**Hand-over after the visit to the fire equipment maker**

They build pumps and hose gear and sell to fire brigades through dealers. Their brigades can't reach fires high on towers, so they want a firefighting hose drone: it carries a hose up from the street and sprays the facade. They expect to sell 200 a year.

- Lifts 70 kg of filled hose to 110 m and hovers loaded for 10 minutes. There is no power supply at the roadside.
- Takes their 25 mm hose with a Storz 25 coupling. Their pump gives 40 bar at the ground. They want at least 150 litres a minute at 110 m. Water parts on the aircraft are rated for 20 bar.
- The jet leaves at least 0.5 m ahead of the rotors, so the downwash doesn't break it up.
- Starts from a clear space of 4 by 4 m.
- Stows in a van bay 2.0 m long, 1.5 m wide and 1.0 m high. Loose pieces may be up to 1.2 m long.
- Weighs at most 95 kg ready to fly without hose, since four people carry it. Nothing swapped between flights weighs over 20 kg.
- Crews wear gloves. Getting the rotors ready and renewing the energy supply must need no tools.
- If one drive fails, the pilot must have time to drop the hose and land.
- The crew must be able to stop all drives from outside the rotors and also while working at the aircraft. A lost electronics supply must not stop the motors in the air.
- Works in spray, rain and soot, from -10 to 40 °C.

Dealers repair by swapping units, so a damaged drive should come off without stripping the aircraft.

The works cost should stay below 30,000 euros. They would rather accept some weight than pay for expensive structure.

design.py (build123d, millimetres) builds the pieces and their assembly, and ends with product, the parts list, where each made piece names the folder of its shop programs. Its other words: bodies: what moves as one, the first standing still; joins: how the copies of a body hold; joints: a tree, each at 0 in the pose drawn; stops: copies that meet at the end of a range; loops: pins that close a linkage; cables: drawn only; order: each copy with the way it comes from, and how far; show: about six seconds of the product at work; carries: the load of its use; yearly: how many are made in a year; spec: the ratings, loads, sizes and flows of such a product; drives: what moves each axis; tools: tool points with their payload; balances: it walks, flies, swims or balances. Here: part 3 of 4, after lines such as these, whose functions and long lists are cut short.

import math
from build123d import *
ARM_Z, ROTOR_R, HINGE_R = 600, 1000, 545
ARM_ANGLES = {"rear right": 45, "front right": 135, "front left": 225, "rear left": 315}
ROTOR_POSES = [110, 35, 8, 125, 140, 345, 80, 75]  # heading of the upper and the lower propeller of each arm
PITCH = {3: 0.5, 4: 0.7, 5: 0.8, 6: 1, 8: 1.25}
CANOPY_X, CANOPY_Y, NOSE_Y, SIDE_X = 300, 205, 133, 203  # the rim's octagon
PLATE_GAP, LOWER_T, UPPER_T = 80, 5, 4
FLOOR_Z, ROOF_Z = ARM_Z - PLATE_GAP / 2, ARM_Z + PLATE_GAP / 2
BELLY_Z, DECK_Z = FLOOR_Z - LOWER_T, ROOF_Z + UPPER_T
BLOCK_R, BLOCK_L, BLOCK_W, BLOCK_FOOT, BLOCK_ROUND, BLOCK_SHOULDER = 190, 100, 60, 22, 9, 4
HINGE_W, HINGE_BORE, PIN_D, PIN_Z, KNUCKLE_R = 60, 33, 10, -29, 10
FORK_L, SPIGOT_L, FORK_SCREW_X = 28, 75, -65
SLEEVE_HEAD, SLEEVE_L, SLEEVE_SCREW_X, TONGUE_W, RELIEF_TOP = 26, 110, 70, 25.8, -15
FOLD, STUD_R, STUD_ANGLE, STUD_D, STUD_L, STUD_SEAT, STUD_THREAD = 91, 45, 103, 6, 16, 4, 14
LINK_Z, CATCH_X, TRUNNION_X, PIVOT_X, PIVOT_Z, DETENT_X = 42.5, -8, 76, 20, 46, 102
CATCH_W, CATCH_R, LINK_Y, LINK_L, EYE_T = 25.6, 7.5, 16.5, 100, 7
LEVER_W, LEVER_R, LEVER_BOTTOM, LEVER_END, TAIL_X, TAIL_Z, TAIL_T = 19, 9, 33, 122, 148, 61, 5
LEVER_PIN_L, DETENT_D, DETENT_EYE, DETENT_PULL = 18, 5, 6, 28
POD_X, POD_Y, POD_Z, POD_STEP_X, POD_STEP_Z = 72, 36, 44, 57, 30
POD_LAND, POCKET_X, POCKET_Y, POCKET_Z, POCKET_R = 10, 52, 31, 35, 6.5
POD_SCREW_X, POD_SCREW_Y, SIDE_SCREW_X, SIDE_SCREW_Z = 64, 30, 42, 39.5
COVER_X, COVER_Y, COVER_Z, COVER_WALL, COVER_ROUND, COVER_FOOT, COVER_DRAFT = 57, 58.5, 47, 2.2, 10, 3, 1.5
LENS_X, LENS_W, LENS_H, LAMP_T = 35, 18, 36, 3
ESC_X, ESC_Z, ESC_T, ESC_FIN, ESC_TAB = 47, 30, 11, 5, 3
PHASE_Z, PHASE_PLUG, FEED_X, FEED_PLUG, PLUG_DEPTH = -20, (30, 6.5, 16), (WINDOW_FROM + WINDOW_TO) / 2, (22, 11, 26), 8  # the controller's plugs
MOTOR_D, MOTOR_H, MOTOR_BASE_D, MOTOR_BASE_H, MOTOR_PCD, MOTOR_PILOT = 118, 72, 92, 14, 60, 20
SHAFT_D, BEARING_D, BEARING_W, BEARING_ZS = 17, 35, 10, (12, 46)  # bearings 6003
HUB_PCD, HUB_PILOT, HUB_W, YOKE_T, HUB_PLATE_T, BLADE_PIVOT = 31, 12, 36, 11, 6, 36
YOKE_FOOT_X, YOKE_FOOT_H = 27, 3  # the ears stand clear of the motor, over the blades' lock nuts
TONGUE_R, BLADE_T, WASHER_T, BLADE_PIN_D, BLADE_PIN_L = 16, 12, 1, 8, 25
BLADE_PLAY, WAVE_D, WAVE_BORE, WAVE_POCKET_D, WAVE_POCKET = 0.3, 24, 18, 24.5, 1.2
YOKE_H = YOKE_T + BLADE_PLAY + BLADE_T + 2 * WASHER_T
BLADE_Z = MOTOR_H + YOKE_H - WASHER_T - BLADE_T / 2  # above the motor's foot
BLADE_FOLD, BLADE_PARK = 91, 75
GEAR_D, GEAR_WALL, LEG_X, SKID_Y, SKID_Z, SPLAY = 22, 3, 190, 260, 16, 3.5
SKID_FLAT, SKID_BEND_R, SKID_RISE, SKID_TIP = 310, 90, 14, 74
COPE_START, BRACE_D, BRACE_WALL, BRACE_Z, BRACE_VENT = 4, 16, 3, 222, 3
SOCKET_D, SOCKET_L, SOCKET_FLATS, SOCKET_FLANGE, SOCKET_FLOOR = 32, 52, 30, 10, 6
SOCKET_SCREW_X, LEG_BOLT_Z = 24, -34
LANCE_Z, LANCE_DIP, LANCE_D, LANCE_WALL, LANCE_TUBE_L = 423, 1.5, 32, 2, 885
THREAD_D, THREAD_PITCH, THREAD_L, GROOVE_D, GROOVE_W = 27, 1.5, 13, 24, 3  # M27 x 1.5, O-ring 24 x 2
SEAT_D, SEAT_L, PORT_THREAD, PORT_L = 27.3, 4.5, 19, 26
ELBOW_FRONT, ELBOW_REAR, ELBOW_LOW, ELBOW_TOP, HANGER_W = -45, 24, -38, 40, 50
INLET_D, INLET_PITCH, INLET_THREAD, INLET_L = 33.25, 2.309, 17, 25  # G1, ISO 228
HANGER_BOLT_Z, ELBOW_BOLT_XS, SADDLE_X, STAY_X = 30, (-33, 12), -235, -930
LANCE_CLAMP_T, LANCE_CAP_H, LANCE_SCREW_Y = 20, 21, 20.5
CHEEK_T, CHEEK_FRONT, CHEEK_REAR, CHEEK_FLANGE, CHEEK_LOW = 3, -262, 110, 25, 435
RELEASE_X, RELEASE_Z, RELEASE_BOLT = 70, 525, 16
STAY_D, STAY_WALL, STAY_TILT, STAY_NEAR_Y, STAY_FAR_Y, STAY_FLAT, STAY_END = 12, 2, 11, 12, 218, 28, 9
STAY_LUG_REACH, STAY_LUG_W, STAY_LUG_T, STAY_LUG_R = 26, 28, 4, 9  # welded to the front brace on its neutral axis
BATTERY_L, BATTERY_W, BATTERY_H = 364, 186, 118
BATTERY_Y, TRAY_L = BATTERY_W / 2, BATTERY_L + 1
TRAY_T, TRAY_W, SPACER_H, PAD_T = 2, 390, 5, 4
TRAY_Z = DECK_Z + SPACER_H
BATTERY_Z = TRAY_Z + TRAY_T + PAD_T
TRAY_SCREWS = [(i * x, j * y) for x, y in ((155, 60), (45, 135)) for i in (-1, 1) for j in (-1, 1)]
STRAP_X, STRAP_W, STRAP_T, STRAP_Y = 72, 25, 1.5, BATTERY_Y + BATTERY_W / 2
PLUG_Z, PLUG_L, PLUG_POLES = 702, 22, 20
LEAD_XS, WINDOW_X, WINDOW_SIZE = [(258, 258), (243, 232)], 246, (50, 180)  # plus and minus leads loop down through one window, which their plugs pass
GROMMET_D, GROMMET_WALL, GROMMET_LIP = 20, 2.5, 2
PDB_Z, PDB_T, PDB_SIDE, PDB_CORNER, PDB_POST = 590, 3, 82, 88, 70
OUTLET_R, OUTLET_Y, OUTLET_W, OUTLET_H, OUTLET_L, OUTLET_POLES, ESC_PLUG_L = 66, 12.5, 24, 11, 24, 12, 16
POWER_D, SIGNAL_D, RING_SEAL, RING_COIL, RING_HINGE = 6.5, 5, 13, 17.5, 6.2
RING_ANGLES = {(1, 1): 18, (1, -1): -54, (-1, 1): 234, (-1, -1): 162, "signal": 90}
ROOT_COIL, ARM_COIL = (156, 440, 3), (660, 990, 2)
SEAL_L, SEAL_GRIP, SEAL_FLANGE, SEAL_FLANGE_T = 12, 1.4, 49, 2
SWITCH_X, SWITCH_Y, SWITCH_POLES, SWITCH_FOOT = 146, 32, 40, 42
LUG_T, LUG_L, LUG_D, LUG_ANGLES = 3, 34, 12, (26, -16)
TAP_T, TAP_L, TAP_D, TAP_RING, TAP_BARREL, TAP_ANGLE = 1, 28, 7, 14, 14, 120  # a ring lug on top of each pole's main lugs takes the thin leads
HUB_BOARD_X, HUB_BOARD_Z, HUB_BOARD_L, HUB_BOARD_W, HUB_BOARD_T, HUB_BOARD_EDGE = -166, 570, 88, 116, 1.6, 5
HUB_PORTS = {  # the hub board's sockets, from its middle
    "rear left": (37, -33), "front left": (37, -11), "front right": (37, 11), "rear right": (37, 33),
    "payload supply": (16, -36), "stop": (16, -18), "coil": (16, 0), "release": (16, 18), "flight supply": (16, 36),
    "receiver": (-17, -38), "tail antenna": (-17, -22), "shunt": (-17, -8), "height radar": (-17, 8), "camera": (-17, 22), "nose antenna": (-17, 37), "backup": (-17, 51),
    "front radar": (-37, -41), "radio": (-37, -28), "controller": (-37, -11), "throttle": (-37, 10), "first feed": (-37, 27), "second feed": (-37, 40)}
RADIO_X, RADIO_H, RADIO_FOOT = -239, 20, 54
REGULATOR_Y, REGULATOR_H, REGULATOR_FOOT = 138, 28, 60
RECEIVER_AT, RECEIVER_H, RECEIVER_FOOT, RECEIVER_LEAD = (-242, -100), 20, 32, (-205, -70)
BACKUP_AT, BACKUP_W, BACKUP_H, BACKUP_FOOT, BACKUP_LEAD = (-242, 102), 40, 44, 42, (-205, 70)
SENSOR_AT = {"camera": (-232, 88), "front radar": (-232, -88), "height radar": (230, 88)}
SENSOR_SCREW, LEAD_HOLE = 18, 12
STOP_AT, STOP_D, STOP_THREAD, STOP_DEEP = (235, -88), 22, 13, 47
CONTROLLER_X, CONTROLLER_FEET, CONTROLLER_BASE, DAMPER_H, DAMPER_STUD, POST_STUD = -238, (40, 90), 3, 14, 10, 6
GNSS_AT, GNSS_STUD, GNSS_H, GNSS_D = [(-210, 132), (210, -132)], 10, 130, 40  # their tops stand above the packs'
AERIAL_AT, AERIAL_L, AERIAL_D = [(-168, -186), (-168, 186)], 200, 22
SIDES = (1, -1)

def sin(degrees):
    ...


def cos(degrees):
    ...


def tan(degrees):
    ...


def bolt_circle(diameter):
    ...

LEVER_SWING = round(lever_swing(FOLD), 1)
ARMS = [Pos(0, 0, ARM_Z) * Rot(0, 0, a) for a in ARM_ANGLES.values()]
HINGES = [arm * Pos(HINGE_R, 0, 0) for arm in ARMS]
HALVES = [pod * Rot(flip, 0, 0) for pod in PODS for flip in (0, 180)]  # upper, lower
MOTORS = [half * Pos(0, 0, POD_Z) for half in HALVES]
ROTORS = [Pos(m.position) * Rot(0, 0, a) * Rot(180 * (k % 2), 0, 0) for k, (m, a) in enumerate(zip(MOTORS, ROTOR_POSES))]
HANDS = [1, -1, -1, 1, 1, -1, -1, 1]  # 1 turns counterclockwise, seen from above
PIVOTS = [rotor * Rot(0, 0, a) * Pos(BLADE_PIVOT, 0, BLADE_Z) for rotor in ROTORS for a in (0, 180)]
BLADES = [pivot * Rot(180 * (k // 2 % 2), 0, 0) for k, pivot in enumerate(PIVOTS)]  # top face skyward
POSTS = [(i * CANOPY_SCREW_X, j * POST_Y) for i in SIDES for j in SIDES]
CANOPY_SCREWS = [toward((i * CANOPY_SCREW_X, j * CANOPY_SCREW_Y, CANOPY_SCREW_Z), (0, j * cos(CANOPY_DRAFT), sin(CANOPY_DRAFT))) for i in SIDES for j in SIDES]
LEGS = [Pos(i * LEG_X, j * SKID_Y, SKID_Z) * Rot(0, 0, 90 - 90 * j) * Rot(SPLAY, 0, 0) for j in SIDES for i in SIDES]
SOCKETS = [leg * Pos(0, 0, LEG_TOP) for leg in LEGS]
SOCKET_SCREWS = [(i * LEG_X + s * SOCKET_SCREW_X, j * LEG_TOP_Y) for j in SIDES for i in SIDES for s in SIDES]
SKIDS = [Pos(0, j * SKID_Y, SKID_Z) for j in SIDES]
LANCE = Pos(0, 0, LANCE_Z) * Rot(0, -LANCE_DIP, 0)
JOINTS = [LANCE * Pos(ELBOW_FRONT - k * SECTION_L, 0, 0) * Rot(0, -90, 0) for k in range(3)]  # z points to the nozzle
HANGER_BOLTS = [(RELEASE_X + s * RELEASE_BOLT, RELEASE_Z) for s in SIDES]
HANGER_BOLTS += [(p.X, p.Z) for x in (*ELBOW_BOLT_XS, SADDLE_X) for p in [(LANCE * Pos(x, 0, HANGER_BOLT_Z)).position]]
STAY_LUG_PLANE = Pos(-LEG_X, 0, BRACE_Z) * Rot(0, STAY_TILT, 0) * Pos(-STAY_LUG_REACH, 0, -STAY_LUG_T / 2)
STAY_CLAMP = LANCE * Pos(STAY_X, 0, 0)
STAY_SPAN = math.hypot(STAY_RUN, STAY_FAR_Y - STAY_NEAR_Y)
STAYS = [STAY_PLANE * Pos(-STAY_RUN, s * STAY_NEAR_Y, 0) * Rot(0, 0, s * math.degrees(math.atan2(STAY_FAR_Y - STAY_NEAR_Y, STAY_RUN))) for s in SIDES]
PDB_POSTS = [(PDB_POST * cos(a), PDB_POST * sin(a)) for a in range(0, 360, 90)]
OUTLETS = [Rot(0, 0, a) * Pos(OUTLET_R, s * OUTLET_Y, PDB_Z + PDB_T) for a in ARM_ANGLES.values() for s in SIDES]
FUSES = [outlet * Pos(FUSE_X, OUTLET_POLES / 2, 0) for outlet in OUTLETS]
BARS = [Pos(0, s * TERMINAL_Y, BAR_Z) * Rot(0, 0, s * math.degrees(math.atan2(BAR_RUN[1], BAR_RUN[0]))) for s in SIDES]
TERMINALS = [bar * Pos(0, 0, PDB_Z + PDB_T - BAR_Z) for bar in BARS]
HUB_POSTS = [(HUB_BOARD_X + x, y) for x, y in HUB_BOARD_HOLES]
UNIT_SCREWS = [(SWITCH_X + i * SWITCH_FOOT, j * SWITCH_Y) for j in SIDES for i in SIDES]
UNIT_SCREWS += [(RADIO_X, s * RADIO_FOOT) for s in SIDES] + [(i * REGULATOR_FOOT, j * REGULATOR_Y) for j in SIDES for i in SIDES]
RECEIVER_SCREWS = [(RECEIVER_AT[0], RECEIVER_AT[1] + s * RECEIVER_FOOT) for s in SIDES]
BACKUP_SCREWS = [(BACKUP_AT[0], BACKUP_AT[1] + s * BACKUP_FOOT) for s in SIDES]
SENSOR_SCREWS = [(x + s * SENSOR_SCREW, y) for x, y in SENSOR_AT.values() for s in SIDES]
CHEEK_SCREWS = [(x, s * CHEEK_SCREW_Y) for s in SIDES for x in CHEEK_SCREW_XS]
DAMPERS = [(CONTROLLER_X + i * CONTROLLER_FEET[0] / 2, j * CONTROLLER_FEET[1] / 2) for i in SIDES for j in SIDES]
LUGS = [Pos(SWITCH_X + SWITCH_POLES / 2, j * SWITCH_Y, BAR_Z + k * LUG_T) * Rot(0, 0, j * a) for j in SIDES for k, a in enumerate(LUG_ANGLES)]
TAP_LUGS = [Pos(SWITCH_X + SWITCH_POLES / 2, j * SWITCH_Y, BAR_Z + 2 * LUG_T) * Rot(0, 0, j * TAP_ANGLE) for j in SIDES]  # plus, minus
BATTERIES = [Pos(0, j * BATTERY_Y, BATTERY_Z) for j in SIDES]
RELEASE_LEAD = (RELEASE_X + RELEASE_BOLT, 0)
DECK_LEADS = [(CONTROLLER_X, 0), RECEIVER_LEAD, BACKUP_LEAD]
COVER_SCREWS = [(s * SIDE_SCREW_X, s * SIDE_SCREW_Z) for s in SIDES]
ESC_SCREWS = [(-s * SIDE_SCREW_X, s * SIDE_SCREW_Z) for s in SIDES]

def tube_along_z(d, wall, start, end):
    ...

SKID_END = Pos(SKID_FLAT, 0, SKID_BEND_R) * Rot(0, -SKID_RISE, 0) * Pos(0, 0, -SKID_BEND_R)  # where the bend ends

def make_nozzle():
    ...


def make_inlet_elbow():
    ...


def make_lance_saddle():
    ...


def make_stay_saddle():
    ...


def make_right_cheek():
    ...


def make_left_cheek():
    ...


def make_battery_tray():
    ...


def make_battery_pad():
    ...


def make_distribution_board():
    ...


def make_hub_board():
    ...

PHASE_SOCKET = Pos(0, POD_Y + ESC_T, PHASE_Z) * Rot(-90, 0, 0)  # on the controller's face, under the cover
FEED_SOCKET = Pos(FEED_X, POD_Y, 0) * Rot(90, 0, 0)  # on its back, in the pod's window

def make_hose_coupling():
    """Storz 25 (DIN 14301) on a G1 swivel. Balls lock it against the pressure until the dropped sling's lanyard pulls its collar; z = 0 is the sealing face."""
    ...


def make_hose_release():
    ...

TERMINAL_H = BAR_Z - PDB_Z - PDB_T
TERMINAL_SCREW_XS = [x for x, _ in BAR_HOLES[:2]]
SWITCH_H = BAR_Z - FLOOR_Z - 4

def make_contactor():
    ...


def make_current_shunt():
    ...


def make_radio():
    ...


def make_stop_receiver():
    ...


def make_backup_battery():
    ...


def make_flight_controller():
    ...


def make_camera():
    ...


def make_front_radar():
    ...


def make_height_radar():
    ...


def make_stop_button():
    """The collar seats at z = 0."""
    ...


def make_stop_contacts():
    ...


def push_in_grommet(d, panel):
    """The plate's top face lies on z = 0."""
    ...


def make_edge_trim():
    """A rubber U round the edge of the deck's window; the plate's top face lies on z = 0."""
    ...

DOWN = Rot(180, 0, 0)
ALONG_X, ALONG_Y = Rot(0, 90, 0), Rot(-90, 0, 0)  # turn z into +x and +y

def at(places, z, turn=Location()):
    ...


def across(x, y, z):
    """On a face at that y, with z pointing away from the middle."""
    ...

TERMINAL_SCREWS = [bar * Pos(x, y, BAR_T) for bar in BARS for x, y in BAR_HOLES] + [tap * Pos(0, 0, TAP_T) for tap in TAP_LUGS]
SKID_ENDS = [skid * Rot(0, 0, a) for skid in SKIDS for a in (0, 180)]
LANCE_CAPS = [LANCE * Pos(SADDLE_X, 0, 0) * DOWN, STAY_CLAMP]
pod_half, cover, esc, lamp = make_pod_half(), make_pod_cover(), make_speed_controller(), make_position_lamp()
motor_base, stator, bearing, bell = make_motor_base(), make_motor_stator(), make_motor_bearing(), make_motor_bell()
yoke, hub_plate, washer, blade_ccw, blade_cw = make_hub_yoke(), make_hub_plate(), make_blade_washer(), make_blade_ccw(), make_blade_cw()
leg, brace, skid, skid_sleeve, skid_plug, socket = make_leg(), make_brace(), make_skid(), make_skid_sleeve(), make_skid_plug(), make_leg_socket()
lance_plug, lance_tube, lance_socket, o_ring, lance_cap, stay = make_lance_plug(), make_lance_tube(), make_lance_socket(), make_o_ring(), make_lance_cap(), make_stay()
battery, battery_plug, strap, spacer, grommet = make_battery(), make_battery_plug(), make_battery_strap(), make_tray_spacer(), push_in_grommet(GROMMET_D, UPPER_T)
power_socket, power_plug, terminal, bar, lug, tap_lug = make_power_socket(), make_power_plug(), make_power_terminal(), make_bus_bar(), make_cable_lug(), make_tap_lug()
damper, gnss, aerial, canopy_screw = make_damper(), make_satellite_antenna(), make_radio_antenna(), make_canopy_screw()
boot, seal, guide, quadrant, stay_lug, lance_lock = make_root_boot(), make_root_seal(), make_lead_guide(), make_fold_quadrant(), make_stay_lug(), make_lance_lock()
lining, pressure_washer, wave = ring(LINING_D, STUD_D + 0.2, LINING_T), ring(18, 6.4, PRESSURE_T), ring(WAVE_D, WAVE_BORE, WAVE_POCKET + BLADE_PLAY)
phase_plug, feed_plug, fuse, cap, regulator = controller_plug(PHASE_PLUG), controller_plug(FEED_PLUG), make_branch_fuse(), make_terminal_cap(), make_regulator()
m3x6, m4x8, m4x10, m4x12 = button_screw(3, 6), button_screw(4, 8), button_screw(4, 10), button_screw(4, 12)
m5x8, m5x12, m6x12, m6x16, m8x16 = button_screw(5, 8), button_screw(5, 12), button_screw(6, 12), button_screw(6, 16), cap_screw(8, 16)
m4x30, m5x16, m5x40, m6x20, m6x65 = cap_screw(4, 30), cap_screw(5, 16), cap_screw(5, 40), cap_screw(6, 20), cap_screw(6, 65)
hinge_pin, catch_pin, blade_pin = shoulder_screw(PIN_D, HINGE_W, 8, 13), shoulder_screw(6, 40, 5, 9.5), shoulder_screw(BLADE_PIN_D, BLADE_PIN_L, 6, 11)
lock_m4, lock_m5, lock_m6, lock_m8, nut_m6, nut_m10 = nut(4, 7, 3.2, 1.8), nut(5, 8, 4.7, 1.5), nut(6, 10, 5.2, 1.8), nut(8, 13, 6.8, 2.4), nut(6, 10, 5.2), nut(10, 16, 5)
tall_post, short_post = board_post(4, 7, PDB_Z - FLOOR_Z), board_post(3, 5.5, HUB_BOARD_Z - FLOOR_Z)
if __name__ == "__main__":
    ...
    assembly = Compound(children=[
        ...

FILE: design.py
        *[p * Pos(s * POD_SCREW_X, POD_SCREW_Y, POD_STEP_Z) * m5x40 for p in HALVES for s in SIDES],  # Pod screw
        *[p * esc for p in HALVES],  # Speed controller
        *[p * FEED_SOCKET * feed_plug for p in HALVES],  # Feed plug
        *[p * PHASE_SOCKET * phase_plug for p in HALVES],  # Phase plug
        *[p * across(x, POD_Y + ESC_TAB, z) * m4x10 for p in HALVES for x, z in ESC_SCREWS],  # Side screw
        *[p * cover for p in HALVES],  # Pod cover
        *[p * across(x, POD_Y + COVER_FOOT, z) * m4x10 for p in HALVES for x, z in COVER_SCREWS],  # Side screw
        *[p * lamp for p in HALVES],  # Position lamp
        *[p * motor_base for p in MOTORS],  # Motor base
        *[p * stator for p in MOTORS],  # Motor stator
        *[p * Pos(0, 0, z) * bearing for p in MOTORS for z in BEARING_ZS],  # Motor bearing
        *[p * q * m6x20 for p in HALVES for q in at(bolt_circle(MOTOR_PCD), POCKET_Z, DOWN)],  # Motor screw
        *[p * bell for p in ROTORS],  # Motor bell
        *[p * Pos(0, 0, MOTOR_H) * yoke for p in ROTORS],  # Hub yoke
        *[p * Pos(0, 0, MOTOR_H + YOKE_H) * hub_plate for p in ROTORS],  # Hub plate
        *[p * q * m5x40 for p in ROTORS for q in at(bolt_circle(HUB_PCD), MOTOR_H + YOKE_H + HUB_PLATE_T)],  # Hub screw
        *[p * Pos(0, 0, z) * washer for p in PIVOTS for z in (-BLADE_T / 2 - WASHER_T, BLADE_T / 2)],  # Blade washer
        *[p * Pos(0, 0, MOTOR_H + YOKE_T - WAVE_POCKET - BLADE_Z) * wave for p in PIVOTS],  # Blade spring
        *[p * Pos(0, 0, BLADE_T / 2 + WASHER_T + HUB_PLATE_T) * blade_pin for p in PIVOTS],  # Blade screw
        *[p * Pos(0, 0, MOTOR_H + YOKE_FOOT_H - BLADE_Z) * DOWN * lock_m6 for p in PIVOTS],  # Blade nut
        *[p * blade_ccw for k, p in enumerate(BLADES) if HANDS[k // 2] > 0],  # Blade CCW
        *[p * blade_cw for k, p in enumerate(BLADES) if HANDS[k // 2] < 0],  # Blade CW
        *[p * skid for p in SKIDS],  # Skid
        *[p * leg for p in LEGS],  # Leg
        *[Pos(s * LEG_X, 0, BRACE_Z) * brace for s in SIDES],  # Brace
        *[STAY_LUG_PLANE * Pos(0, s * STAY_FAR_Y, 0) * stay_lug for s in SIDES],  # Stay lug
        *[p * ALONG_X * skid_sleeve for p in SKID_ENDS],  # Skid sleeve
        *[p * SKID_END * Pos(SKID_TIP, 0, 0) * ALONG_X * skid_plug for p in SKID_ENDS],  # Skid plug
        *[p * socket for p in SOCKETS],  # Leg socket
        *[p * Pos(SOCKET_FLATS / 2, 0, LEG_BOLT_Z) * ALONG_X * m5x40 for p in SOCKETS],  # Leg bolt
        *[p * Pos(-SOCKET_FLATS / 2, 0, LEG_BOLT_Z) * Rot(0, -90, 0) * lock_m5 for p in SOCKETS],  # Leg nut
        *[p * m6x12 for p in at(SOCKET_SCREWS, FLOOR_Z)],  # Socket screw
        Pos(0, 0, 0) * make_right_cheek(),  # Right cheek-1
        Pos(0, 0, 0) * make_left_cheek(),  # Left cheek-1
        *[p * m5x8 for p in at(CHEEK_SCREWS, BELLY_Z - CHEEK_T, DOWN)],  # Cheek screw
        *[across(x, -HANGER_W / 2 - CHEEK_T, z) * m6x65 for x, z in HANGER_BOLTS],  # Hanger bolt
        *[across(x, HANGER_W / 2 + CHEEK_T, z) * lock_m6 for x, z in HANGER_BOLTS],  # Hanger nut
        LANCE * make_inlet_elbow(),  # Inlet elbow-1
        LANCE * Pos(0, 0, ELBOW_LOW) * make_hose_coupling(),  # Hose coupling-1
        Pos(RELEASE_X, 0, RELEASE_Z) * make_hose_release(),  # Hose release-1
        *[p * lance_plug for p in JOINTS[:2]],  # Lance plug
        *[p * lance_tube for p in JOINTS[:2]],  # Lance tube
        *[p * lance_socket for p in JOINTS[1:]],  # Lance socket
        JOINTS[2] * make_nozzle(),  # Nozzle-1
        *[p * lance_lock for p in JOINTS[1:]],  # Lance lock
        *[p * Pos(0, 0, -GROOVE_W / 2 - 0.3) * o_ring for p in JOINTS],  # O-ring
        LANCE * Pos(SADDLE_X, 0, 0) * make_lance_saddle(),  # Lance saddle-1
        STAY_CLAMP * DOWN * make_stay_saddle(),  # Stay saddle-1
        *[p * lance_cap for p in LANCE_CAPS],  # Lance cap
        *[p * Pos(0, s * LANCE_SCREW_Y, LANCE_CAP_H) * m4x30 for p in LANCE_CAPS for s in SIDES],  # Cap screw
        *[p * stay for p in STAYS],  # Stay
        *[p * Pos(0, 0, -STAY_WALL) * DOWN * m5x12 for p in STAYS],  # Stay screw
        *[p * Pos(STAY_SPAN, 0, -STAY_WALL) * DOWN * m5x16 for p in STAYS],  # Stay bolt
        *[p * Pos(STAY_SPAN, 0, STAY_WALL + STAY_LUG_T) * lock_m5 for p in STAYS],  # Stay nut
        Pos(0, 0, PDB_Z) * make_distribution_board(),  # Distribution board-1
        *[p * tall_post for p in at(PDB_POSTS, FLOOR_Z)],  # Tall post
        *[p * m4x8 for p in at(PDB_POSTS, PDB_Z + PDB_T) + at(UNIT_SCREWS, FLOOR_Z + 4)],  # Unit screw
        *[p * power_socket for p in OUTLETS],  # Power socket
        *[p * power_plug for p in OUTLETS],  # Power plug
        *[p * fuse for p in FUSES],  # Branch fuse
        *[p * terminal for p in TERMINALS],  # Power terminal
        *[p * bar for p in BARS],  # Bus bar
        *[p * m8x16 for p in TERMINAL_SCREWS],  # Terminal screw
        *[p * cap for p in TERMINAL_SCREWS],  # Terminal cap
        Pos(SWITCH_X, SWITCH_Y, FLOOR_Z) * make_contactor(),  # Contactor-1
        Pos(SWITCH_X, -SWITCH_Y, FLOOR_Z) * make_current_shunt(),  # Current shunt-1
        *[p * lug for p in LUGS],  # Cable lug
        *[p * tap_lug for p in TAP_LUGS],  # Tap lug
        Pos(HUB_BOARD_X, 0, HUB_BOARD_Z) * make_hub_board(),  # Hub board-1
        *[p * short_post for p in at(HUB_POSTS, FLOOR_Z)],  # Short post
        *[p * m3x6 for p in at(HUB_POSTS, HUB_BOARD_Z + HUB_BOARD_T)],  # Board screw
        *[Pos(0, s * REGULATOR_Y, FLOOR_Z) * regulator for s in SIDES],  # Regulator
        Pos(*RECEIVER_AT, DECK_Z) * Rot(0, 0, 90) * make_stop_receiver(),  # Stop receiver-1
        *[p * m4x8 for p in at(RECEIVER_SCREWS, DECK_Z + 4)],  # Receiver screw
        Pos(*BACKUP_AT, DECK_Z) * Rot(0, 0, 90) * make_backup_battery(),  # Backup battery-1
        *[p * m4x8 for p in at(BACKUP_SCREWS, DECK_Z + 4)],  # Backup screw
        Pos(RADIO_X, 0, FLOOR_Z) * Rot(0, 0, 90) * make_radio(),  # Radio-1
        *[p * aerial for p in at(AERIAL_AT, BELLY_Z)],  # Radio antenna
        *[p * nut_m6 for p in at(AERIAL_AT, FLOOR_Z)],  # Antenna nut
        Pos(*SENSOR_AT["camera"], BELLY_Z) * make_camera(),  # Camera-1
        Pos(*SENSOR_AT["front radar"], BELLY_Z) * make_front_radar(),  # Front radar-1
        Pos(*SENSOR_AT["height radar"], BELLY_Z) * make_height_radar(),  # Height radar-1
        *[p * m4x10 for p in at(SENSOR_SCREWS, FLOOR_Z)],  # Sensor screw
        Pos(*STOP_AT, BELLY_Z) * DOWN * make_stop_button(),  # Stop button-1
        Pos(*STOP_AT, FLOOR_Z) * tube_along_z(29, 3.5, 0, 6),  # Button nut-1
        Pos(*STOP_AT, BELLY_Z) * DOWN * make_stop_contacts(),  # Stop contacts-1
        *[p * damper for p in at(DAMPERS, DECK_Z)],  # Damper
        Pos(CONTROLLER_X, 0, DECK_Z + DAMPER_H) * make_flight_controller(),  # Flight controller-1
        *[p * lock_m4 for p in at(DAMPERS, DECK_Z + DAMPER_H + CONTROLLER_BASE)],  # Damper nut
        *[p * gnss for p in at(GNSS_AT, DECK_Z)],  # Satellite antenna
        *[p * nut_m10 for p in at(GNSS_AT, ROOF_Z, DOWN)],  # Mast nut
        Pos(WINDOW_X, 0, DECK_Z) * make_edge_trim(),  # Edge trim-1
        *[p * grommet for p in at(DECK_LEADS, DECK_Z)],  # Deck grommet
        Pos(*RELEASE_LEAD, FLOOR_Z) * push_in_grommet(GROMMET_D, LOWER_T),  # Belly grommet-1
        *[p * spacer for p in at(TRAY_SCREWS, DECK_Z)],  # Tray spacer
        Pos(0, 0, TRAY_Z) * make_battery_tray(),  # Battery tray-1
        *[p * m4x12 for p in at(TRAY_SCREWS, TRAY_Z + TRAY_T)],  # Tray screw
        Pos(0, 0, TRAY_Z + TRAY_T) * make_battery_pad(),  # Battery pad-1
        *[p * battery for p in BATTERIES],  # Battery
        *[p * Pos(BATTERY_L / 2, 0, PLUG_Z - BATTERY_Z) * battery_plug for p in BATTERIES],  # Battery plug
        *[Pos(s * STRAP_X, 0, TRAY_Z) * strap for s in SIDES],  # Battery strap
    ])


# ---------------------------------------------------------------- product
def copies(name, count, batch=0):
    """The names of count copies: the first so many, or a later batch of as many."""
    return [f"{name}-{batch * count + k + 1}" for k in range(count)]


def one(name, k=0):
    return f"{name}-{k + 1}"


def point(place, x=0, y=0, z=0):
    return [round(v, 3) for v in (place * Pos(x, y, z)).position]


def way(place, x=0, y=0, z=0):
    return [round(v, 6) for v in (Rot(*place.orientation) * Pos(x, y, z)).position]


def put(names, side=(0, 0, 1), travel=60):
    return {"put": [names] if isinstance(names, str) else names, "from": list(side), "travel": travel}


def group(name, steps, side=(0, 0, 1), travel=60):
    """Built aside, then put in."""
    return [{"group": name, "steps": steps}, put("@" + name, side, travel)]


def blade_name(k):
    hand = HANDS[k // 2]
    return one("Blade CCW" if hand > 0 else "Blade CW", 2 * HANDS[:k // 2].count(hand) + k % 2)


def made(name, material, finish, **more):
    return {name: {"folder": name.lower().replace(" ", "_"), "material": material, "finish": finish, **more}}

def bought(name, sold_as, material, finish, grams, threads=(), **more):
    return {name: {"bought": sold_as, "material": material, "finish": finish, "grams": grams, **({"threads": list(threads)} if threads else {}), **more}}


def standard(size, *names, finish="stainless steel"):
    return {name: {"bought": size, "finish": finish} for name in names}


def thread(male, d, start, end, pitch=None):
    return {"male": male, "d": d, "pitch": pitch or PITCH[d], "from": list(start), "to": list(end)}


AL6061, AL7075, AL5052 = "aluminium 6061-T6", "aluminium 7075-T6", "aluminium 5052-H32"
RED, BLACK, DARK = "#e02420 anodised", "#1d1e20 anodised", "#2b2d30 anodised"
GEAR_RED, LANCE_BLACK, PLASTIC, STEEL = "#a81c24 paint", "#1d1e20 paint", "black plastic", "blackened steel"
STAINLESS_PIN = "stainless steel 316, A4-80"
MOTOR = "brushless outrunner motor 11122, 60 KV, 67 V, 6.5 kW, 40 kgf, 15 N m continuous"
STOP_BUTTON = "emergency stop button for a 22.3 hole in a panel to 5, head 30, latching, 1 NC + 1 NO, 3 A"
MALE_THREAD = thread(True, THREAD_D, (0, 0, -GROOVE_W), (0, 0, -GROOVE_W - THREAD_L), THREAD_PITCH)
SENSOR_THREADS = [thread(False, 4, (s * SENSOR_SCREW, 0, 0), (s * SENSOR_SCREW, 0, -8)) for s in SIDES]
POLE_THREADS = [thread(False, 8, (s * SWITCH_POLES / 2, 0, SWITCH_H + 4), (s * SWITCH_POLES / 2, 0, SWITCH_H + 4 - TERMINAL_H)) for s in SIDES]
PIECES = {
    **made("Canopy", "ABS", "#e02420 plastic"), **made("Canopy gasket", "foam", "black rubber"),
    **made("Root boot", "foam", "#e02420 rubber"), **made("Root seal", "rubber EPDM", "black rubber"),
    **made("Lower plate", AL7075, DARK), **made("Upper plate", AL7075, DARK), **made("Web", AL7075, DARK),
    **made("Standoff", AL6061, RED), **made("Canopy post", AL6061, BLACK), **made("Root block", AL7075, BLACK),
    **made("Root tube", AL7075, RED), **made("Arm tube", AL7075, DARK), **made("Hinge fork", AL7075, DARK), **made("Hinge sleeve", AL7075, DARK),
    **made("Latch lever", AL6061, BLACK), **made("Trunnion", "stainless steel 303", "stainless steel"), **made("Fold quadrant", AL7075, DARK),
    **made("Pod half", AL6061, BLACK), **made("Pod cover", "ASA", PLASTIC),
    **made("Hub yoke", AL7075, BLACK), **made("Hub plate", AL7075, BLACK),
    **made("Skid", AL6061, GEAR_RED), **made("Leg", AL6061, GEAR_RED), **made("Brace", AL6061, GEAR_RED), **made("Stay lug", AL6061, GEAR_RED),
    **made("Skid sleeve", "rubber EPDM", "black rubber"), **made("Leg socket", AL6061, BLACK),
    **made("Right cheek", AL5052, DARK), **made("Left cheek", AL5052, DARK), **made("Inlet elbow", AL6061, BLACK),
    **made("Lance plug", AL6061, BLACK, threads=[MALE_THREAD]), **made("Nozzle", AL6061, BLACK, threads=[MALE_THREAD]), **made("Lance tube", AL6061, BLACK),
    **made("Lance socket", AL6061, BLACK, threads=[thread(False, THREAD_D, (0, 0, -SEAT_L), (0, 0, -PORT_THREAD), THREAD_PITCH)]),
    **made("Lance saddle", AL6061, BLACK), **made("Stay saddle", AL6061, BLACK), **made("Lance cap", AL6061, BLACK), **made("Stay", "aluminium 6061-T4", LANCE_BLACK),
    **made("Battery tray", AL5052, DARK), **made("Battery pad", "rubber EPDM", "black rubber"), **made("Bus bar", "copper", "orange paint"),
    **made("Distribution board", "FR4", "green plastic"), **made("Hub board", "FR4", "green plastic"),
    **bought("Motor base", MOTOR, "aluminium", BLACK, 190, [thread(False, 6, (x, y, 0), (x, y, MOTOR_BASE_H)) for x, y in bolt_circle(MOTOR_PCD)]),
    **bought("Motor stator", MOTOR, "copper", "copper", 800), **bought("Motor bearing", MOTOR, "steel", "steel", 39),
    **bought("Motor bell", MOTOR, "aluminium", BLACK, 430, [thread(False, 5, (x, y, MOTOR_H), (x, y, MOTOR_H - 13.5)) for x, y in bolt_circle(HUB_PCD)]),
    **bought("Blade CCW", "folding propeller blade 48 x 17.5, counterclockwise", "carbon composite", PLASTIC, 190),
    **bought("Blade CW", "folding propeller blade 48 x 17.5, clockwise", "carbon composite", PLASTIC, 190),
    **bought("Blade washer", "polymer thrust washer 8.2 x 30 x 1", "acetal (POM)", PLASTIC, 1),
    **bought("Blade spring", "wave spring washer 24 x 18, stainless, 3 high when free, 150 N at 1.5", "stainless spring steel 301", "stainless steel", 1.2),
    **bought("Blade strap", "thin hook and loop strap 25 x 1400 with a fixing eye", "fabric", "black fabric", 25, flexible=True),
    **bought("Speed controller", "brushless speed controller, 18 cells, 60 A, 150 A peak, isolated throttle line with speed feedback, lamp socket, potted", "aluminium", BLACK, 170),
    **bought("Feed plug", "sealed cable plug, keyed, two poles of 60 A, 120 A peak, and four signal pins", "PA6", "yellow plastic", 13),
    **bought("Phase plug", "sealed angled plug, keyed, three poles of 75 A, 150 A peak", "PA6", "yellow plastic", 11),
    **bought("Position lamp", "LED position lamp 12 V 1 W, two lenses, potted, with lead and keyed plug", "PC", "#e6fff0 plastic", 14),
    **bought("Hinge bush", "flanged composite bush 10 x 12 x 12, flange 18", "bronze strip with PTFE lining", "bronze", 4.2),
    **bought("Hinge pin", "ISO 7379 shoulder screw 10 x 60 with M8 thread", STAINLESS_PIN, "stainless steel", 50, [thread(True, 8, (0, 0, -HINGE_W), (0, 0, -HINGE_W - 13))]),
    **bought("Catch pin", "ISO 7379 shoulder screw 6 x 40 with M5 thread", STAINLESS_PIN, "stainless steel", 13, [thread(True, 5, (0, 0, -40), (0, 0, -49.5))]),
    **bought("Blade screw", "ISO 7379 shoulder screw 8 x 25 with M6 thread", STAINLESS_PIN, "stainless steel", 17, [thread(True, 6, (0, 0, -BLADE_PIN_L), (0, 0, -BLADE_PIN_L - 11))]),
    **bought("Shear pin", "hardened dowel pin 8 m6 x 20, stainless C1, ISO 8734", "stainless steel 420, hardened", "stainless steel", 7.9),
    **bought("Latch link", "eye bolt DIN 444 LB M6 x 100", "stainless steel 304", STEEL, 27, [thread(True, 6, (12, 0, 0), (LINK_L, 0, 0))]),
    **bought("Link spring", "disc spring stack DIN 2093 A, 12.5 x 6.2 x 0.7, four in series, 4 high when free, 450 N at 3.4", "stainless spring steel 301", "stainless steel", 2),
    **bought("Brake spring", "disc spring stack DIN 2093 A, 12.5 x 6.2 x 0.7, two in series, 2 high when free, 590 N at 1.6", "stainless spring steel 301", "stainless steel", 1),
    **bought("Quadrant spacer", "spacer washer 5.3 x 10 x 1.5", "stainless steel 304", "stainless steel", 0.7),
    **bought("Brake stud", "ISO 7379 shoulder screw 6 x 16 with M5 thread and locking patch, hardened", "stainless steel 17-4PH, H900", "stainless steel", 7, [thread(True, 5, (0, 0, -STUD_L), (0, 0, -STUD_L - 9.5))]),
    **bought("Brake lining", "friction washer 6.2 x 18 x 1.5, moulded lining for wet use, friction 0.3", "phenolic laminate", "dark grey plastic", 0.6),
    **bought("Pressure washer", "large washer ISO 7093 M6, 6.4 x 18 x 1.6", "stainless steel 304", "stainless steel", 2.8),
    **bought("Lead guide", "nylon cable bush for a hole of 33, bore 29, 12 long, rounded lips", "PA6", PLASTIC, 2.6),
    **bought("Lance lock", "worm-drive band clamp 32 to 40, 16 wide, rubber-lined clip", "stainless steel 304", STEEL, 22),
    **bought("Detent pin", "detent pin 5 x 20 with ring and lanyard, stainless", "stainless steel 304", "stainless steel", 6),
    **bought("Canopy screw", "knurled thumb screw M5 x 12, head 20 x 12, with lanyard", "stainless steel 303", "stainless steel", 32, [thread(True, 5, (0, 0, 0), (0, 0, -12))]),
    **bought("Skid plug", "ribbed rubber plug for a bore of 16, head 22", "rubber EPDM", "black rubber", 3.5),
    **bought("Hose coupling", "lanyard-release coupling with swivel and seal, ball-locked and pressure-balanced, forged Storz 25 to G1 male, 40 bar, opens at 40 N on its lanyard", "aluminium", "aluminium", 240, [thread(True, INLET_D, (0, 0, 0), (0, 0, 14), INLET_PITCH)]),
    **bought("Hose release", "electric cargo hook 12 V 12 W, 150 kg", "aluminium", BLACK, 280),
    **bought("Battery", "lithium battery pack, 18 cells, 67 V, 44 Ah, with protection board, thermistor and 500 A fuse", "PC", "dark grey plastic", 18000),
    **bought("Backup battery", "12 V backup battery, four LiFePO4 cells, 1.5 Ah, 5 A, with charger, diode and fuse, switches off 15 minutes after its feed is lost", "PC", "grey plastic", 230),
    **bought("Battery plug", "anti-spark battery plug, two poles, keyed, 400 A, 600 A peak", "PA6", "orange plastic", 60),
    **bought("Battery strap", "lashing strap 25 mm with cam buckle", "fabric", "black fabric", 60, flexible=True),
    **bought("Power socket", "XT120 board socket, keyed, 60 A, 120 A peak", "PA6", "yellow plastic", 10),
    **bought("Power plug", "XT120 cable plug, keyed, 60 A, 120 A peak", "PA6", "yellow plastic", 12),
    **bought("Power terminal", "board power terminal 2 x M8, 75 pins, 1000 A", "brass", "brass", 80, [thread(False, 8, (x, 0, TERMINAL_H), (x, 0, 1.5)) for x in TERMINAL_SCREW_XS]),
    **bought("Branch fuse", "board fuse 125 A, 80 V DC, breaks 6 kA", "ceramic", "white plastic", 7),
    **bought("Terminal cap", "insulating cap for an M8 socket screw", "silicone", "red rubber", 1.8),
    **bought("Contactor", "bistable DC contactor with precharge, 100 V 500 A, 1000 A peak, close and open coils 12 V 18 W with their own cut-off", "PBT-GF30", PLASTIC, 420, POLE_THREADS),
    **bought("Current shunt", "current shunt module 1000 A, CAN, with a voltage input to 100 V and a 1 A fuse in its sense lead", "PBT-GF30", "grey plastic", 220, POLE_THREADS),
    **bought("Cable lug", "cable lug 35 mm2, M8, in heat-shrink sleeve", "copper", "copper", 20),
    **bought("Tap lug", "insulated ring cable lug DIN 46237, 2.5 to 6 mm2, M8, tinned", "copper", "yellow plastic", 2.5),
    **bought("Regulator", "DC converter 36-100 V to 12 V 10 A, potted, with a 5 A fuse in its input lead", "aluminium", "aluminium", 290),
    **bought("Stop receiver", "radio stop receiver 868 MHz, coded, changeover relay 5 A that holds the stop until it is reset, 12 V 1 W, with its own hand transmitter", "ASA", "yellow plastic", 55),
    **bought("Radio", "radio link module 2.4 GHz, 20 Mbit/s, Ethernet for video, serial for control, 12 V 4 W", "aluminium", BLACK, 90),
    **bought("Flight controller", "flight controller with inertial unit, compass and barometer, eight throttle lines, two CAN buses, two supply inputs, 12 V 4 W", "aluminium", BLACK, 130),
    **bought("Damper", "silicone gel buffer mount 12 x 14 M4, 0.5 N/mm, two studs 10 mm", "silicone", "grey rubber", 3.9,  # 20 Hz under the controller; the blades pass at 53 to 87
             [thread(True, 4, (0, 0, 0), (0, 0, -DAMPER_STUD)), thread(True, 4, (0, 0, DAMPER_H), (0, 0, DAMPER_H + DAMPER_STUD))]),
    **bought("Satellite antenna", "RTK satellite antenna and receiver, on a mast, CAN, 12 V", "ASA", "white plastic", 65, [thread(True, GNSS_STUD, (0, 0, 0), (0, 0, -10), 1.5)]),
    **bought("Radio antenna", "rod antenna 2.4 GHz, stud M6", "ASA", PLASTIC, 45, [thread(True, 6, (0, 0, 0), (0, 0, 13))]),
    **bought("Camera", "gimbal camera, visible and thermal 384 x 288, video by Ethernet, 12 V 5 W", "aluminium", DARK, 220, SENSOR_THREADS),
    **bought("Front radar", "obstacle radar 77 GHz, CAN, 12 V 2 W", "PC", PLASTIC, 110, SENSOR_THREADS),
    **bought("Height radar", "radar altimeter 24 GHz, CAN, 12 V 2 W", "PC", PLASTIC, 90, SENSOR_THREADS),
    **bought("Stop button", STOP_BUTTON, "PA6", "red plastic", 23, [thread(True, STOP_D, (0, 0, 0), (0, 0, -STOP_THREAD), 1.5)]),
    **bought("Button nut", STOP_BUTTON, "PA6", "grey plastic", 4, [thread(False, STOP_D, (0, 0, 0), (0, 0, 6), 1.5)]),
    **bought("Stop contacts", STOP_BUTTON, "PA6", "grey plastic", 17),
    **bought("Edge trim", "rubber edge trim for a panel of 4, 440 long", "rubber EPDM", "black rubber", 9, flexible=True),
    **bought("Deck grommet", "push-in rubber grommet, hole 20, bore 15, panel 4", "rubber", "black rubber", 2.4, flexible=True),
    **bought("Belly grommet", "push-in rubber grommet, hole 20, bore 15, panel 5", "rubber", "black rubber", 2.6, flexible=True),
    **bought("Tray spacer", "aluminium round spacer M4 x 5, plain, outside 8", "aluminium", "aluminium", 0.5),
    **bought("Tall post", "insulating hexagon standoff M4 x 30 + 6, male and female", "PA6", PLASTIC, 2, [thread(True, 4, (0, 0, 0), (0, 0, -POST_STUD)), thread(False, 4, (0, 0, 30), (0, 0, 22))]),
    **bought("Short post", "insulating hexagon standoff M3 x 10 + 6, male and female", "PA6", PLASTIC, 0.5, [thread(True, 3, (0, 0, 0), (0, 0, -POST_STUD)), thread(False, 3, (0, 0, 10), (0, 0, 4))]),
    # Screws that end in a tapped hole are ordered with a nylon locking patch, which the size names don't say
    **standard("ORING 24x2", "O-ring", finish="black rubber"),
    **standard("ISO2338 6x12", "Dowel"), **standard("ISO2338 6x18", "Lever pin"),
    **standard("ISO7380 M3x6", "Board screw"), **standard("ISO7380 M4x8", "Unit screw", "Receiver screw", "Backup screw"), **standard("ISO7380 M4x10", "Side screw", "Sensor screw"),
    **standard("ISO7380 M4x12", "Tray screw"), **standard("ISO7380 M5x8", "Root screw", "Fork screw", "Sleeve screw", "Cheek screw"),
    **standard("ISO7380 M5x12", "Frame screw", "Stay screw"), **standard("ISO7380 M5x16", "Quadrant screw"), **standard("ISO7380 M6x12", "Socket screw"), **standard("ISO7380 M6x16", "Block screw"),
    **standard("ISO4762 M4x30", "Cap screw"), **standard("ISO4762 M5x16", "Stay bolt"),
    **standard("ISO4762 M5x40", "Pod screw", "Hub screw", "Leg bolt"), **standard("ISO4762 M6x20", "Motor screw"), **standard("ISO4762 M6x65", "Hanger bolt"),
    **standard("ISO4762 M8x16", "Terminal screw"), **standard("ISO10511 M4", "Damper nut"), **standard("ISO7040 M5", "Catch nut", "Leg nut", "Stay nut"),
    **standard("ISO7040 M6", "Hanger nut", "Blade nut", "Link nut", "Back nut"), **standard("ISO7040 M8", "Hinge nut"), **standard("ISO4032 M6", "Antenna nut"), **standard("ISO4035 M10", "Mast nut"),
}
PIECES["Inlet elbow"]["threads"] = [thread(False, THREAD_D, (ELBOW_FRONT + SEAT_L, 0, 0), (ELBOW_FRONT + PORT_THREAD, 0, 0), THREAD_PITCH)]

BODIES, JOINT_LIST, LOOPS, STOPS, DRIVES = {"frame": ["Lower plate-1"]}, [], [], [], []
JOINS = [["Canopy gasket-1", "Lower plate-1", "glue"], ["Battery pad-1", "Battery tray-1", "glue"]]
ROTOR_NAMES = [f"{arm} {level}" for arm in ARM_ANGLES for level in ("upper", "lower")]
PARKED = {f"{arm} detent": DETENT_PULL for arm in ARM_ANGLES}  # pins out, hubs across their arms, blades laid back along them
for m, name in enumerate(ROTOR_NAMES):
    arm = list(ARM_ANGLES)[m // 2]
    turn = (ARM_ANGLES[arm] + 90 - ROTOR_POSES[m] + 90) % 180 - 90
    BODIES[f"{name} rotor"] = [one("Motor bell", m), one("Hub yoke", m), one("Hub plate", m), *copies("Hub screw", 4, m), *copies("Blade washer", 4, m), *copies("Blade spring", 2, m), *copies("Blade screw", 2, m), *copies("Blade nut", 2, m)]
    PARKED[f"{name} rotor"] = turn
    for b in range(2):
        PARKED[f"{name} blade {b + 1}"] = math.copysign(BLADE_PARK, sin(ROTOR_POSES[m] + turn + 180 * b - ARM_ANGLES[arm]))
for k, (arm, hinge) in enumerate(zip(ARM_ANGLES, HINGES)):
    BODIES[f"{arm} arm"] = [
        one("Hinge sleeve", k), one("Arm tube", k), one("Lever pin", k), one("Dowel", k), one("Blade strap", k), one("Lead guide", 2 * k + 1), *copies("Side screw", 4, k), *copies("Side screw", 4, 4 + k),
        *[c for n in ("Hinge bush", "Sleeve screw", "Pod half", "Speed controller", "Feed plug", "Phase plug", "Pod cover", "Position lamp", "Motor base", "Motor stator") for c in copies(n, 2, k)],
        *copies("Fold quadrant", 4, k), *copies("Quadrant spacer", 4, k), *copies("Quadrant screw", 4, k), *copies("Pod screw", 4, k), *copies("Motor bearing", 4, k), *copies("Motor screw", 8, k)]
    BODIES[f"{arm} lever"] = [one("Latch lever", k)]
    BODIES[f"{arm} links"] = [one("Trunnion", k), one("Catch pin", k), one("Catch nut", k), *[c for n in ("Latch link", "Link spring", "Link nut", "Back nut") for c in copies(n, 2, k)]]
    BODIES[f"{arm} detent"] = [one("Detent pin", k)]
    pin_way = way(hinge, y=1)
    JOINT_LIST += [  # fold (0 to 91 degrees, downward) and links have no range of their own: they follow the lever through the loop
        {"name": f"{arm} fold", "type": "hinge", "on": "frame", "moves": f"{arm} arm", "at": point(hinge, z=PIN_Z), "axis": pin_way,
         "holds_by": [one("Brake lining", 6 * k + 1), one("Fold quadrant", 4 * k)]},
        {"name": f"{arm} lever", "type": "hinge", "on": f"{arm} arm", "moves": f"{arm} lever", "at": point(hinge, PIVOT_X, 0, PIVOT_Z), "axis": way(hinge, y=-1),
         "range": [0, LEVER_SWING], "holds_by": [one("Detent pin", k), one("Latch lever", k)], "after": {n: v for n, v in PARKED.items() if n.startswith(arm)}},
        {"name": f"{arm} links", "type": "hinge", "on": f"{arm} lever", "moves": f"{arm} links", "at": point(hinge, TRUNNION_X, 0, LINK_Z), "axis": pin_way},
        {"name": f"{arm} detent", "type": "slide", "on": f"{arm} arm", "moves": f"{arm} detent", "at": point(hinge, DETENT_X, 0, PIVOT_Z), "axis": pin_way, "range": [0, DETENT_PULL],
         "loose": True}]  # a sprung ball at its tip holds it in with about 15 N
    LOOPS.append({"between": [f"{arm} links", "frame"], "at": point(hinge, CATCH_X, 0, LINK_Z), "axis": pin_way})
    STOPS += [{"joint": f"{arm} lever", "at": 0, "between": [one("Latch lever", k), one("Hinge sleeve", k)]},
              {"joint": f"{arm} lever", "at": LEVER_SWING, "between": [one("Fold quadrant", 4 * k), one("Brake stud", 2 * k)]}]
    JOINS += [[one("Root tube", k), one("Root block", k), "glue"], [one("Hinge fork", k), one("Root tube", k), "glue"], [one("Arm tube", k), one("Hinge sleeve", k), "glue"],
              [one("Lever pin", k), one("Hinge sleeve", k), "press"], [one("Dowel", k), one("Pod half", 2 * k + 1), "press"],
              [one("Root boot", k), one("Root tube", k), "glue"], [one("Root seal", k), one("Root block", k), "press"], [one("Blade strap", k), one("Arm tube", k), "tie"],
              [one("Lead guide", 2 * k), one("Hinge fork", k), "press"], [one("Lead guide", 2 * k + 1), one("Hinge sleeve", k), "press"]]
    for m in (2 * k, 2 * k + 1):
        JOINS += [[one("Hinge bush", m), one("Hinge sleeve", k), "press"], [one("Shear pin", m), one("Root block", k), "press"],
                  [one("Position lamp", m), one("Pod cover", m), "glue"], [one("Terminal cap", m), one("Terminal screw", m), "press"],
                  [one("Branch fuse", m), "Distribution board-1", "solder"], *[[one(plug, m), one("Speed controller", m), "press"] for plug in ("Feed plug", "Phase plug")],
                  [one("Power socket", m), "Distribution board-1", "solder"], [one("Power plug", m), one("Power socket", m), "press"]]  # the plugs are held by their sprung contacts and pull out by hand
        name = ROTOR_NAMES[m]
        JOINT_LIST.append({"name": f"{name} rotor", "type": "hinge", "on": f"{arm} arm", "moves": f"{name} rotor", "at": point(ROTORS[m]), "axis": [0, 0, 1]})
        DRIVES.append({"joint": f"{name} rotor", "by": [one("Motor stator", m), one("Motor bell", m)], "rated": 15, "peak": 24, "speed": 2600 * 6, "brake": False})
        for b in range(2):
            blade = f"{name} blade {b + 1}"
            BODIES[blade] = [blade_name(2 * m + b)]
            JOINT_LIST.append({"name": blade, "type": "hinge", "on": f"{name} rotor", "moves": blade, "at": point(PIVOTS[2 * m + b]), "axis": [0, 0, 1],
                               "range": [-BLADE_FOLD, BLADE_FOLD], "holds_by": [one("Blade washer", 4 * m + 2 * b + 1), blade_name(2 * m + b)]})
for k in range(4):
    JOINS += [[one("Leg", k), one("Skid", k // 2), "weld"], [one("Brace", k % 2), one("Leg", k), "weld"]]
    JOINS += [[one("Skid sleeve", k), one("Skid", k // 2), "press"], [one("Skid plug", k), one("Skid", k // 2), "press"]]
for k in range(2):
    JOINS += [[one("Lance plug", k), one("Lance tube", k), "weld"], [one("Lance socket", k), one("Lance tube", k), "weld"], [one("Lance cap", k), "Lance tube-1", "clamp"],
              [one("Stay lug", k), "Brace-2", "weld"], [one("Lance lock", k), one("Lance socket", k), "clamp"], [one("Lance lock", k), ("Lance plug-2", "Nozzle-1")[k], "clamp"],
              [one("Power terminal", k), "Distribution board-1", "solder"], [one("Battery plug", k), one("Battery", k), "press"],  # held by its sprung contacts
              *[[strap, one("Battery", k), "tie"] for strap in copies("Battery strap", 2)]]  # drawn tight by a cam buckle


def straight_runs(d, corners):
    """Places and ways along straight runs from corner to corner, with bends of 3.2 diameters."""
    corners = [Vector(c) for c in corners]
    ways = [(b - a).normalized() for a, b in zip(corners, corners[1:])]
    spots = [(corners[0], ways[0])]
    for corner, before, after in zip(corners[1:], ways, ways[1:]):
        reach = max(3.2 * d * tan(before.get_angle(after) / 2), 2)
        spots += [(corner - before * reach, before), (corner + after * reach, after)]
    return [*spots, (corners[-1], ways[-1])]


def laid(d, finish, spots, place=Location(), body=lambda p: "frame"):
    return {"d": d, "finish": finish, "through": [[body(Vector(p)), point(place, *p), way(place, *Vector(w).normalized())] for p, w in spots]}


def cable(d, colour, corners, place=Location(), body=lambda p: "frame"):
    return laid(d, f"{colour} rubber", straight_runs(d, corners), place, body)


def to_hub(port, *corners, d=3, high=631):
    """Ends a lead by dropping it into its socket on the hub board."""
    x, y = HUB_PORTS[port]
    return cable(d, "black", [*corners, (HUB_BOARD_X + x, y, high), (HUB_BOARD_X + x, y, HUB_BOARD_Z + HUB_BOARD_T)])


def rising(x, y, z, high=631):
    return (x, y, z), (x, y, high)


def off_tap(tap, y, z, run):
    """A lead's first run, straight out of a tap lug's barrel; y and z from the barrel's axis."""
    return [(tap * Pos(x, y, TAP_D / 2 + z)).position for x in (TAP_L, TAP_L + run)]


def on_ring(x, radius, angle):
    return Vector(x, radius * cos(angle), radius * sin(angle))


def coil(start, end, turns, angle, first, last):
    """A lead wound loosely along a tube's wall, from one ring to another; it eases in and out over a quarter of the way."""

    def ease(u):
        return 1 if u > 1 else u * u * (3 - 2 * u)

    def spot(t):
        rim = min(t, 1 - t)
        wound = (2 * rim * rim if rim < 0.25 else rim - 0.125) / 0.75
        small = first if t < 0.5 else last
        return on_ring(start + (end - start) * t, small + (RING_COIL - small) * ease(4 * rim), angle + 360 * turns * (wound if t < 0.5 else 1 - wound))

    return [(spot(t), spot(t + 0.001) - spot(t - 0.001)) for k in range(6 * turns + 1) for t in [k / 6 / turns]]


def through_arm(angle):
    """From the root's seal, which grips it, to the pod. The coil in the root holds 158 of slack for the fold, which takes 56 at most,
    and draws it back in; the coil in the outer tube lets a controller be drawn off its pod and unplugged."""
    return [(on_ring(BLOCK_R - BLOCK_L / 2 - SEAL_FLANGE_T, RING_SEAL, angle), (1, 0, 0)), *coil(*ROOT_COIL, angle, RING_SEAL, RING_HINGE),
            *[(on_ring(HINGE_R + s * 4, RING_HINGE, angle), (1, 0, 0)) for s in (-1, 1)], *coil(*ARM_COIL, angle, RING_HINGE, RING_HINGE)]


# Rail 67 V (75.6 charged), 417 A in hover, 920 A peak: two packs with a 500 A fuse each, 35 mm2 leads, contactor (plus) and shunt (minus),
#   insulated bus bars, 1000 A terminals, distribution board. From there a 125 A fuse and a 10 mm2 pair with an XT120 plug go to each of
#   eight speed controllers (115 A peak), and three phase leads with a plug to each motor. The motors have no brakes or encoders.
# Rail 12 V "flight", 1 A, 2.5 A while a coil is fired: the first regulator, backed by the second through a diode, and by the backup battery if both fail. It feeds, each through a fuse
#   of its own, only what lies in the dry bay: radio, stop receiver, two satellite antennas, shunt and the contactor's coils.
# Rail 12 V "payload", 2.5 A: the second regulator. It feeds, each through a fuse of its own, what gets wet: the lamps of each arm, camera,
#   two radars and the hose release. The flight controller has a fused lead from each of the two rails. Both regulators are fed ahead of the contactor,
#   from a tap lug on the packs' pole of the contactor (plus) and of the shunt (minus).
# Charge: the shunt reports the packs' current, and their voltage by a fused sense lead from the plus tap lug; low voltage starts the descent.
# Signals: each speed controller has a throttle line of its own from the flight controller, with its own return. Antennas and shunt share
#   one CAN bus, radars and camera a second (250 kbit/s, 120 ohm at both ends, leads under 0.7 m). The radio has a serial line to the flight
#   controller, and an Ethernet lead of its own from the camera. All plugs on the hub board latch (JST GH, Micro-Fit) and pass the holes on their way.
# Stop: the contactor is bistable, so a lost supply, a reset or a loose plug leaves the motors running. The flight controller can only close it.
#   The stop receiver, worked from outside the rotors, or the stop button fires its open coil and cuts all drives. The close coil is fed through
#   the break contacts of both in series, so either stop overrides the flight controller and locks the drives out until it is reset.
CABLES = []
POLE_Z = PDB_Z + PDB_T + OUTLET_H / 2 - ARM_Z
FEED_Y, ESC_FACE = POD_Y - FEED_PLUG[1], POD_Y + ESC_T
for k, (arm, place) in enumerate(zip(ARM_ANGLES, ARMS)):
    def owner(p, arm=arm):
        return f"{arm} arm" if p.X > HINGE_R else "frame"

    def on_arm(p, arm=arm):
        return f"{arm} arm"

    for s in SIDES:
        for pole, colour in zip(SIDES, ("red", "black")):
            start = (OUTLET_R + OUTLET_L + ESC_PLUG_L, s * OUTLET_Y + pole * OUTLET_POLES / 2, POLE_Z)
            x, z = ROTOR_R + FEED_X + 4.5, s * pole * OUTLET_POLES / 2
            end = straight_runs(POWER_D, [(ROTOR_R + POD_LAND, s * 4, z), (x, s * 4, z), (x, s * FEED_Y, z)])[1:3]
            CABLES.append(laid(POWER_D, f"{colour} rubber", [(start, (1, 0, 0)), *through_arm(RING_ANGLES[s, pole]), *end], place, owner))
        x = ROTOR_R + FEED_X - 6.5
        CABLES.append(cable(3, "black", [(ARM_COIL[1], s * 1.5, RING_HINGE), (ROTOR_R + 6, s * 1.5, 11), (x, s * 1.5, 11), (x, s * FEED_Y, 11)], place, on_arm))
    x, y = HUB_PORTS[arm]
    high = 30 if "rear" in arm else 22
    port = [(place.inverse() * Pos(HUB_BOARD_X + x, y, z)).position for z in (HUB_BOARD_Z + HUB_BOARD_T, ARM_Z + high)]
    run = straight_runs(SIGNAL_D, [*port, (70, 0, high), (100, 0, high), (125, 0, RING_SEAL), (BLOCK_R, 0, RING_SEAL)])[:-1]
    CABLES.append(laid(SIGNAL_D, "black rubber", [*run, *through_arm(RING_ANGLES["signal"])], place, owner))
    # A stiff braided sleeve, tied to the leads in the outer tube, slides in the fork's bore and keeps them from between the hinge's faces
    CABLES.append(laid(20, "black fabric", [((HINGE_R + x, 0, 0), (1, 0, 0)) for x in (-FORK_L - SPIGOT_L, -4, 4, SLEEVE_L)], place, owner))
    # The detent pin's lanyard, to the sleeve's screw
    CABLES.append(laid(1, "stainless steel", [((DETENT_X, LEVER_W / 2 + 27.75, PIVOT_Z), (0, 0.3, -1)), ((DETENT_X - 4, 40, -6), (-1, 0, -0.6)), ((SLEEVE_SCREW_X, HINGE_W / 2 + 2, -4), (-0.3, -0.2, 1))],
                       HINGES[k], lambda p: f"{arm} detent" if p.Z > 20 else f"{arm} arm"))
    for half in HALVES[2 * k:2 * k + 2]:
        y, lamp_y, low = ESC_FACE + 3, COVER_Y - COVER_WALL - LAMP_T / 2, -ESC_Z - 8
        CABLES += [cable(5, "black", [(x, y, PHASE_Z + PHASE_PLUG[2] / 2), (x, y, ESC_Z + 6), (x, y - 8, POD_Z)], half, on_arm) for x in (-8, 0, 8)]
        CABLES.append(cable(2, "black", [(-20, lamp_y, -8), (-20, lamp_y, low), (26, lamp_y - 2, low), (26, POD_Y + 3, low), (-8, POD_Y + 3, low), (-8, POD_Y + 3, -ESC_Z)], half, on_arm))
for screw, (x, y) in zip(CANOPY_SCREWS, POSTS):  # each thumb screw's lanyard, to the frame screw under its post
    s = math.copysign(1, y)
    CABLES.append(cable(1, "grey", [(screw * Pos(0, 0, 2)).position, (x + 8, s * (CANOPY_Y + 12), FLOOR_Z + 15), (x, s * (CANOPY_Y + 9), BELLY_Z - 2), (x, y, BELLY_Z - 2)]))
# The coupling's lanyard ends on the hose's sling in the hook: 6 m of falling hose pull it
CABLES.append(cable(1.5, "grey", [(LANCE * Pos(27, 0, ELBOW_LOW - 26)).position, (RELEASE_X, 0, LANCE_Z - 80), (RELEASE_X, 0, RELEASE_Z - 43)]))
PLUG_END, LUG_AXIS, BATTERY_LEAD_D = BATTERY_L / 2 + PLUG_L, LUG_D / 2, 12
for lug, side, pole in zip(LUGS, (1, -1, -1, 1), (1, 1, -1, -1)):  # free loops, which give when a plug is drawn out; the plus leads lie outside the minus leads
    (x, low_x), z = LEAD_XS[pole < 0], PLUG_Z + pole * PLUG_POLES / 2
    end, ahead = (lug * Pos(LUG_L, 0, LUG_AXIS)).position, Vector(way(lug, x=1))
    CABLES.append(cable(BATTERY_LEAD_D, "red" if pole > 0 else "black", [(PLUG_END, side * BATTERY_Y, z), (x, side * BATTERY_Y, z), end + ahead * ((low_x - end.X) / ahead.X), end]))
SWITCH_TOP, REGULATOR_TOP, CONTROLLER_Z = FLOOR_Z + SWITCH_H, FLOOR_Z + REGULATOR_H, DECK_Z + DAMPER_H
SENSE_START = off_tap(TAP_LUGS[0], 0, 1.5, 12)
for s, port in zip(SIDES, ("flight supply", "payload supply")):
    for pole, colour, tap in zip(SIDES, ("red", "black"), TAP_LUGS):
        high = 633 + 2 * pole
        start = off_tap(tap, -1.5 * pole, -1, 18) if s == pole else [*off_tap(tap, 1.5 * pole, -1, 14), (112, pole * 54, high)]
        CABLES.append(cable(3, colour, [*start, (108, s * 58, high), (58, s * 108, high), *rising(42, s * REGULATOR_Y + pole * 8, REGULATOR_TOP, high)[::-1]]))
    CABLES.append(to_hub(port, *rising(-42, s * REGULATOR_Y, REGULATOR_TOP), d=4))
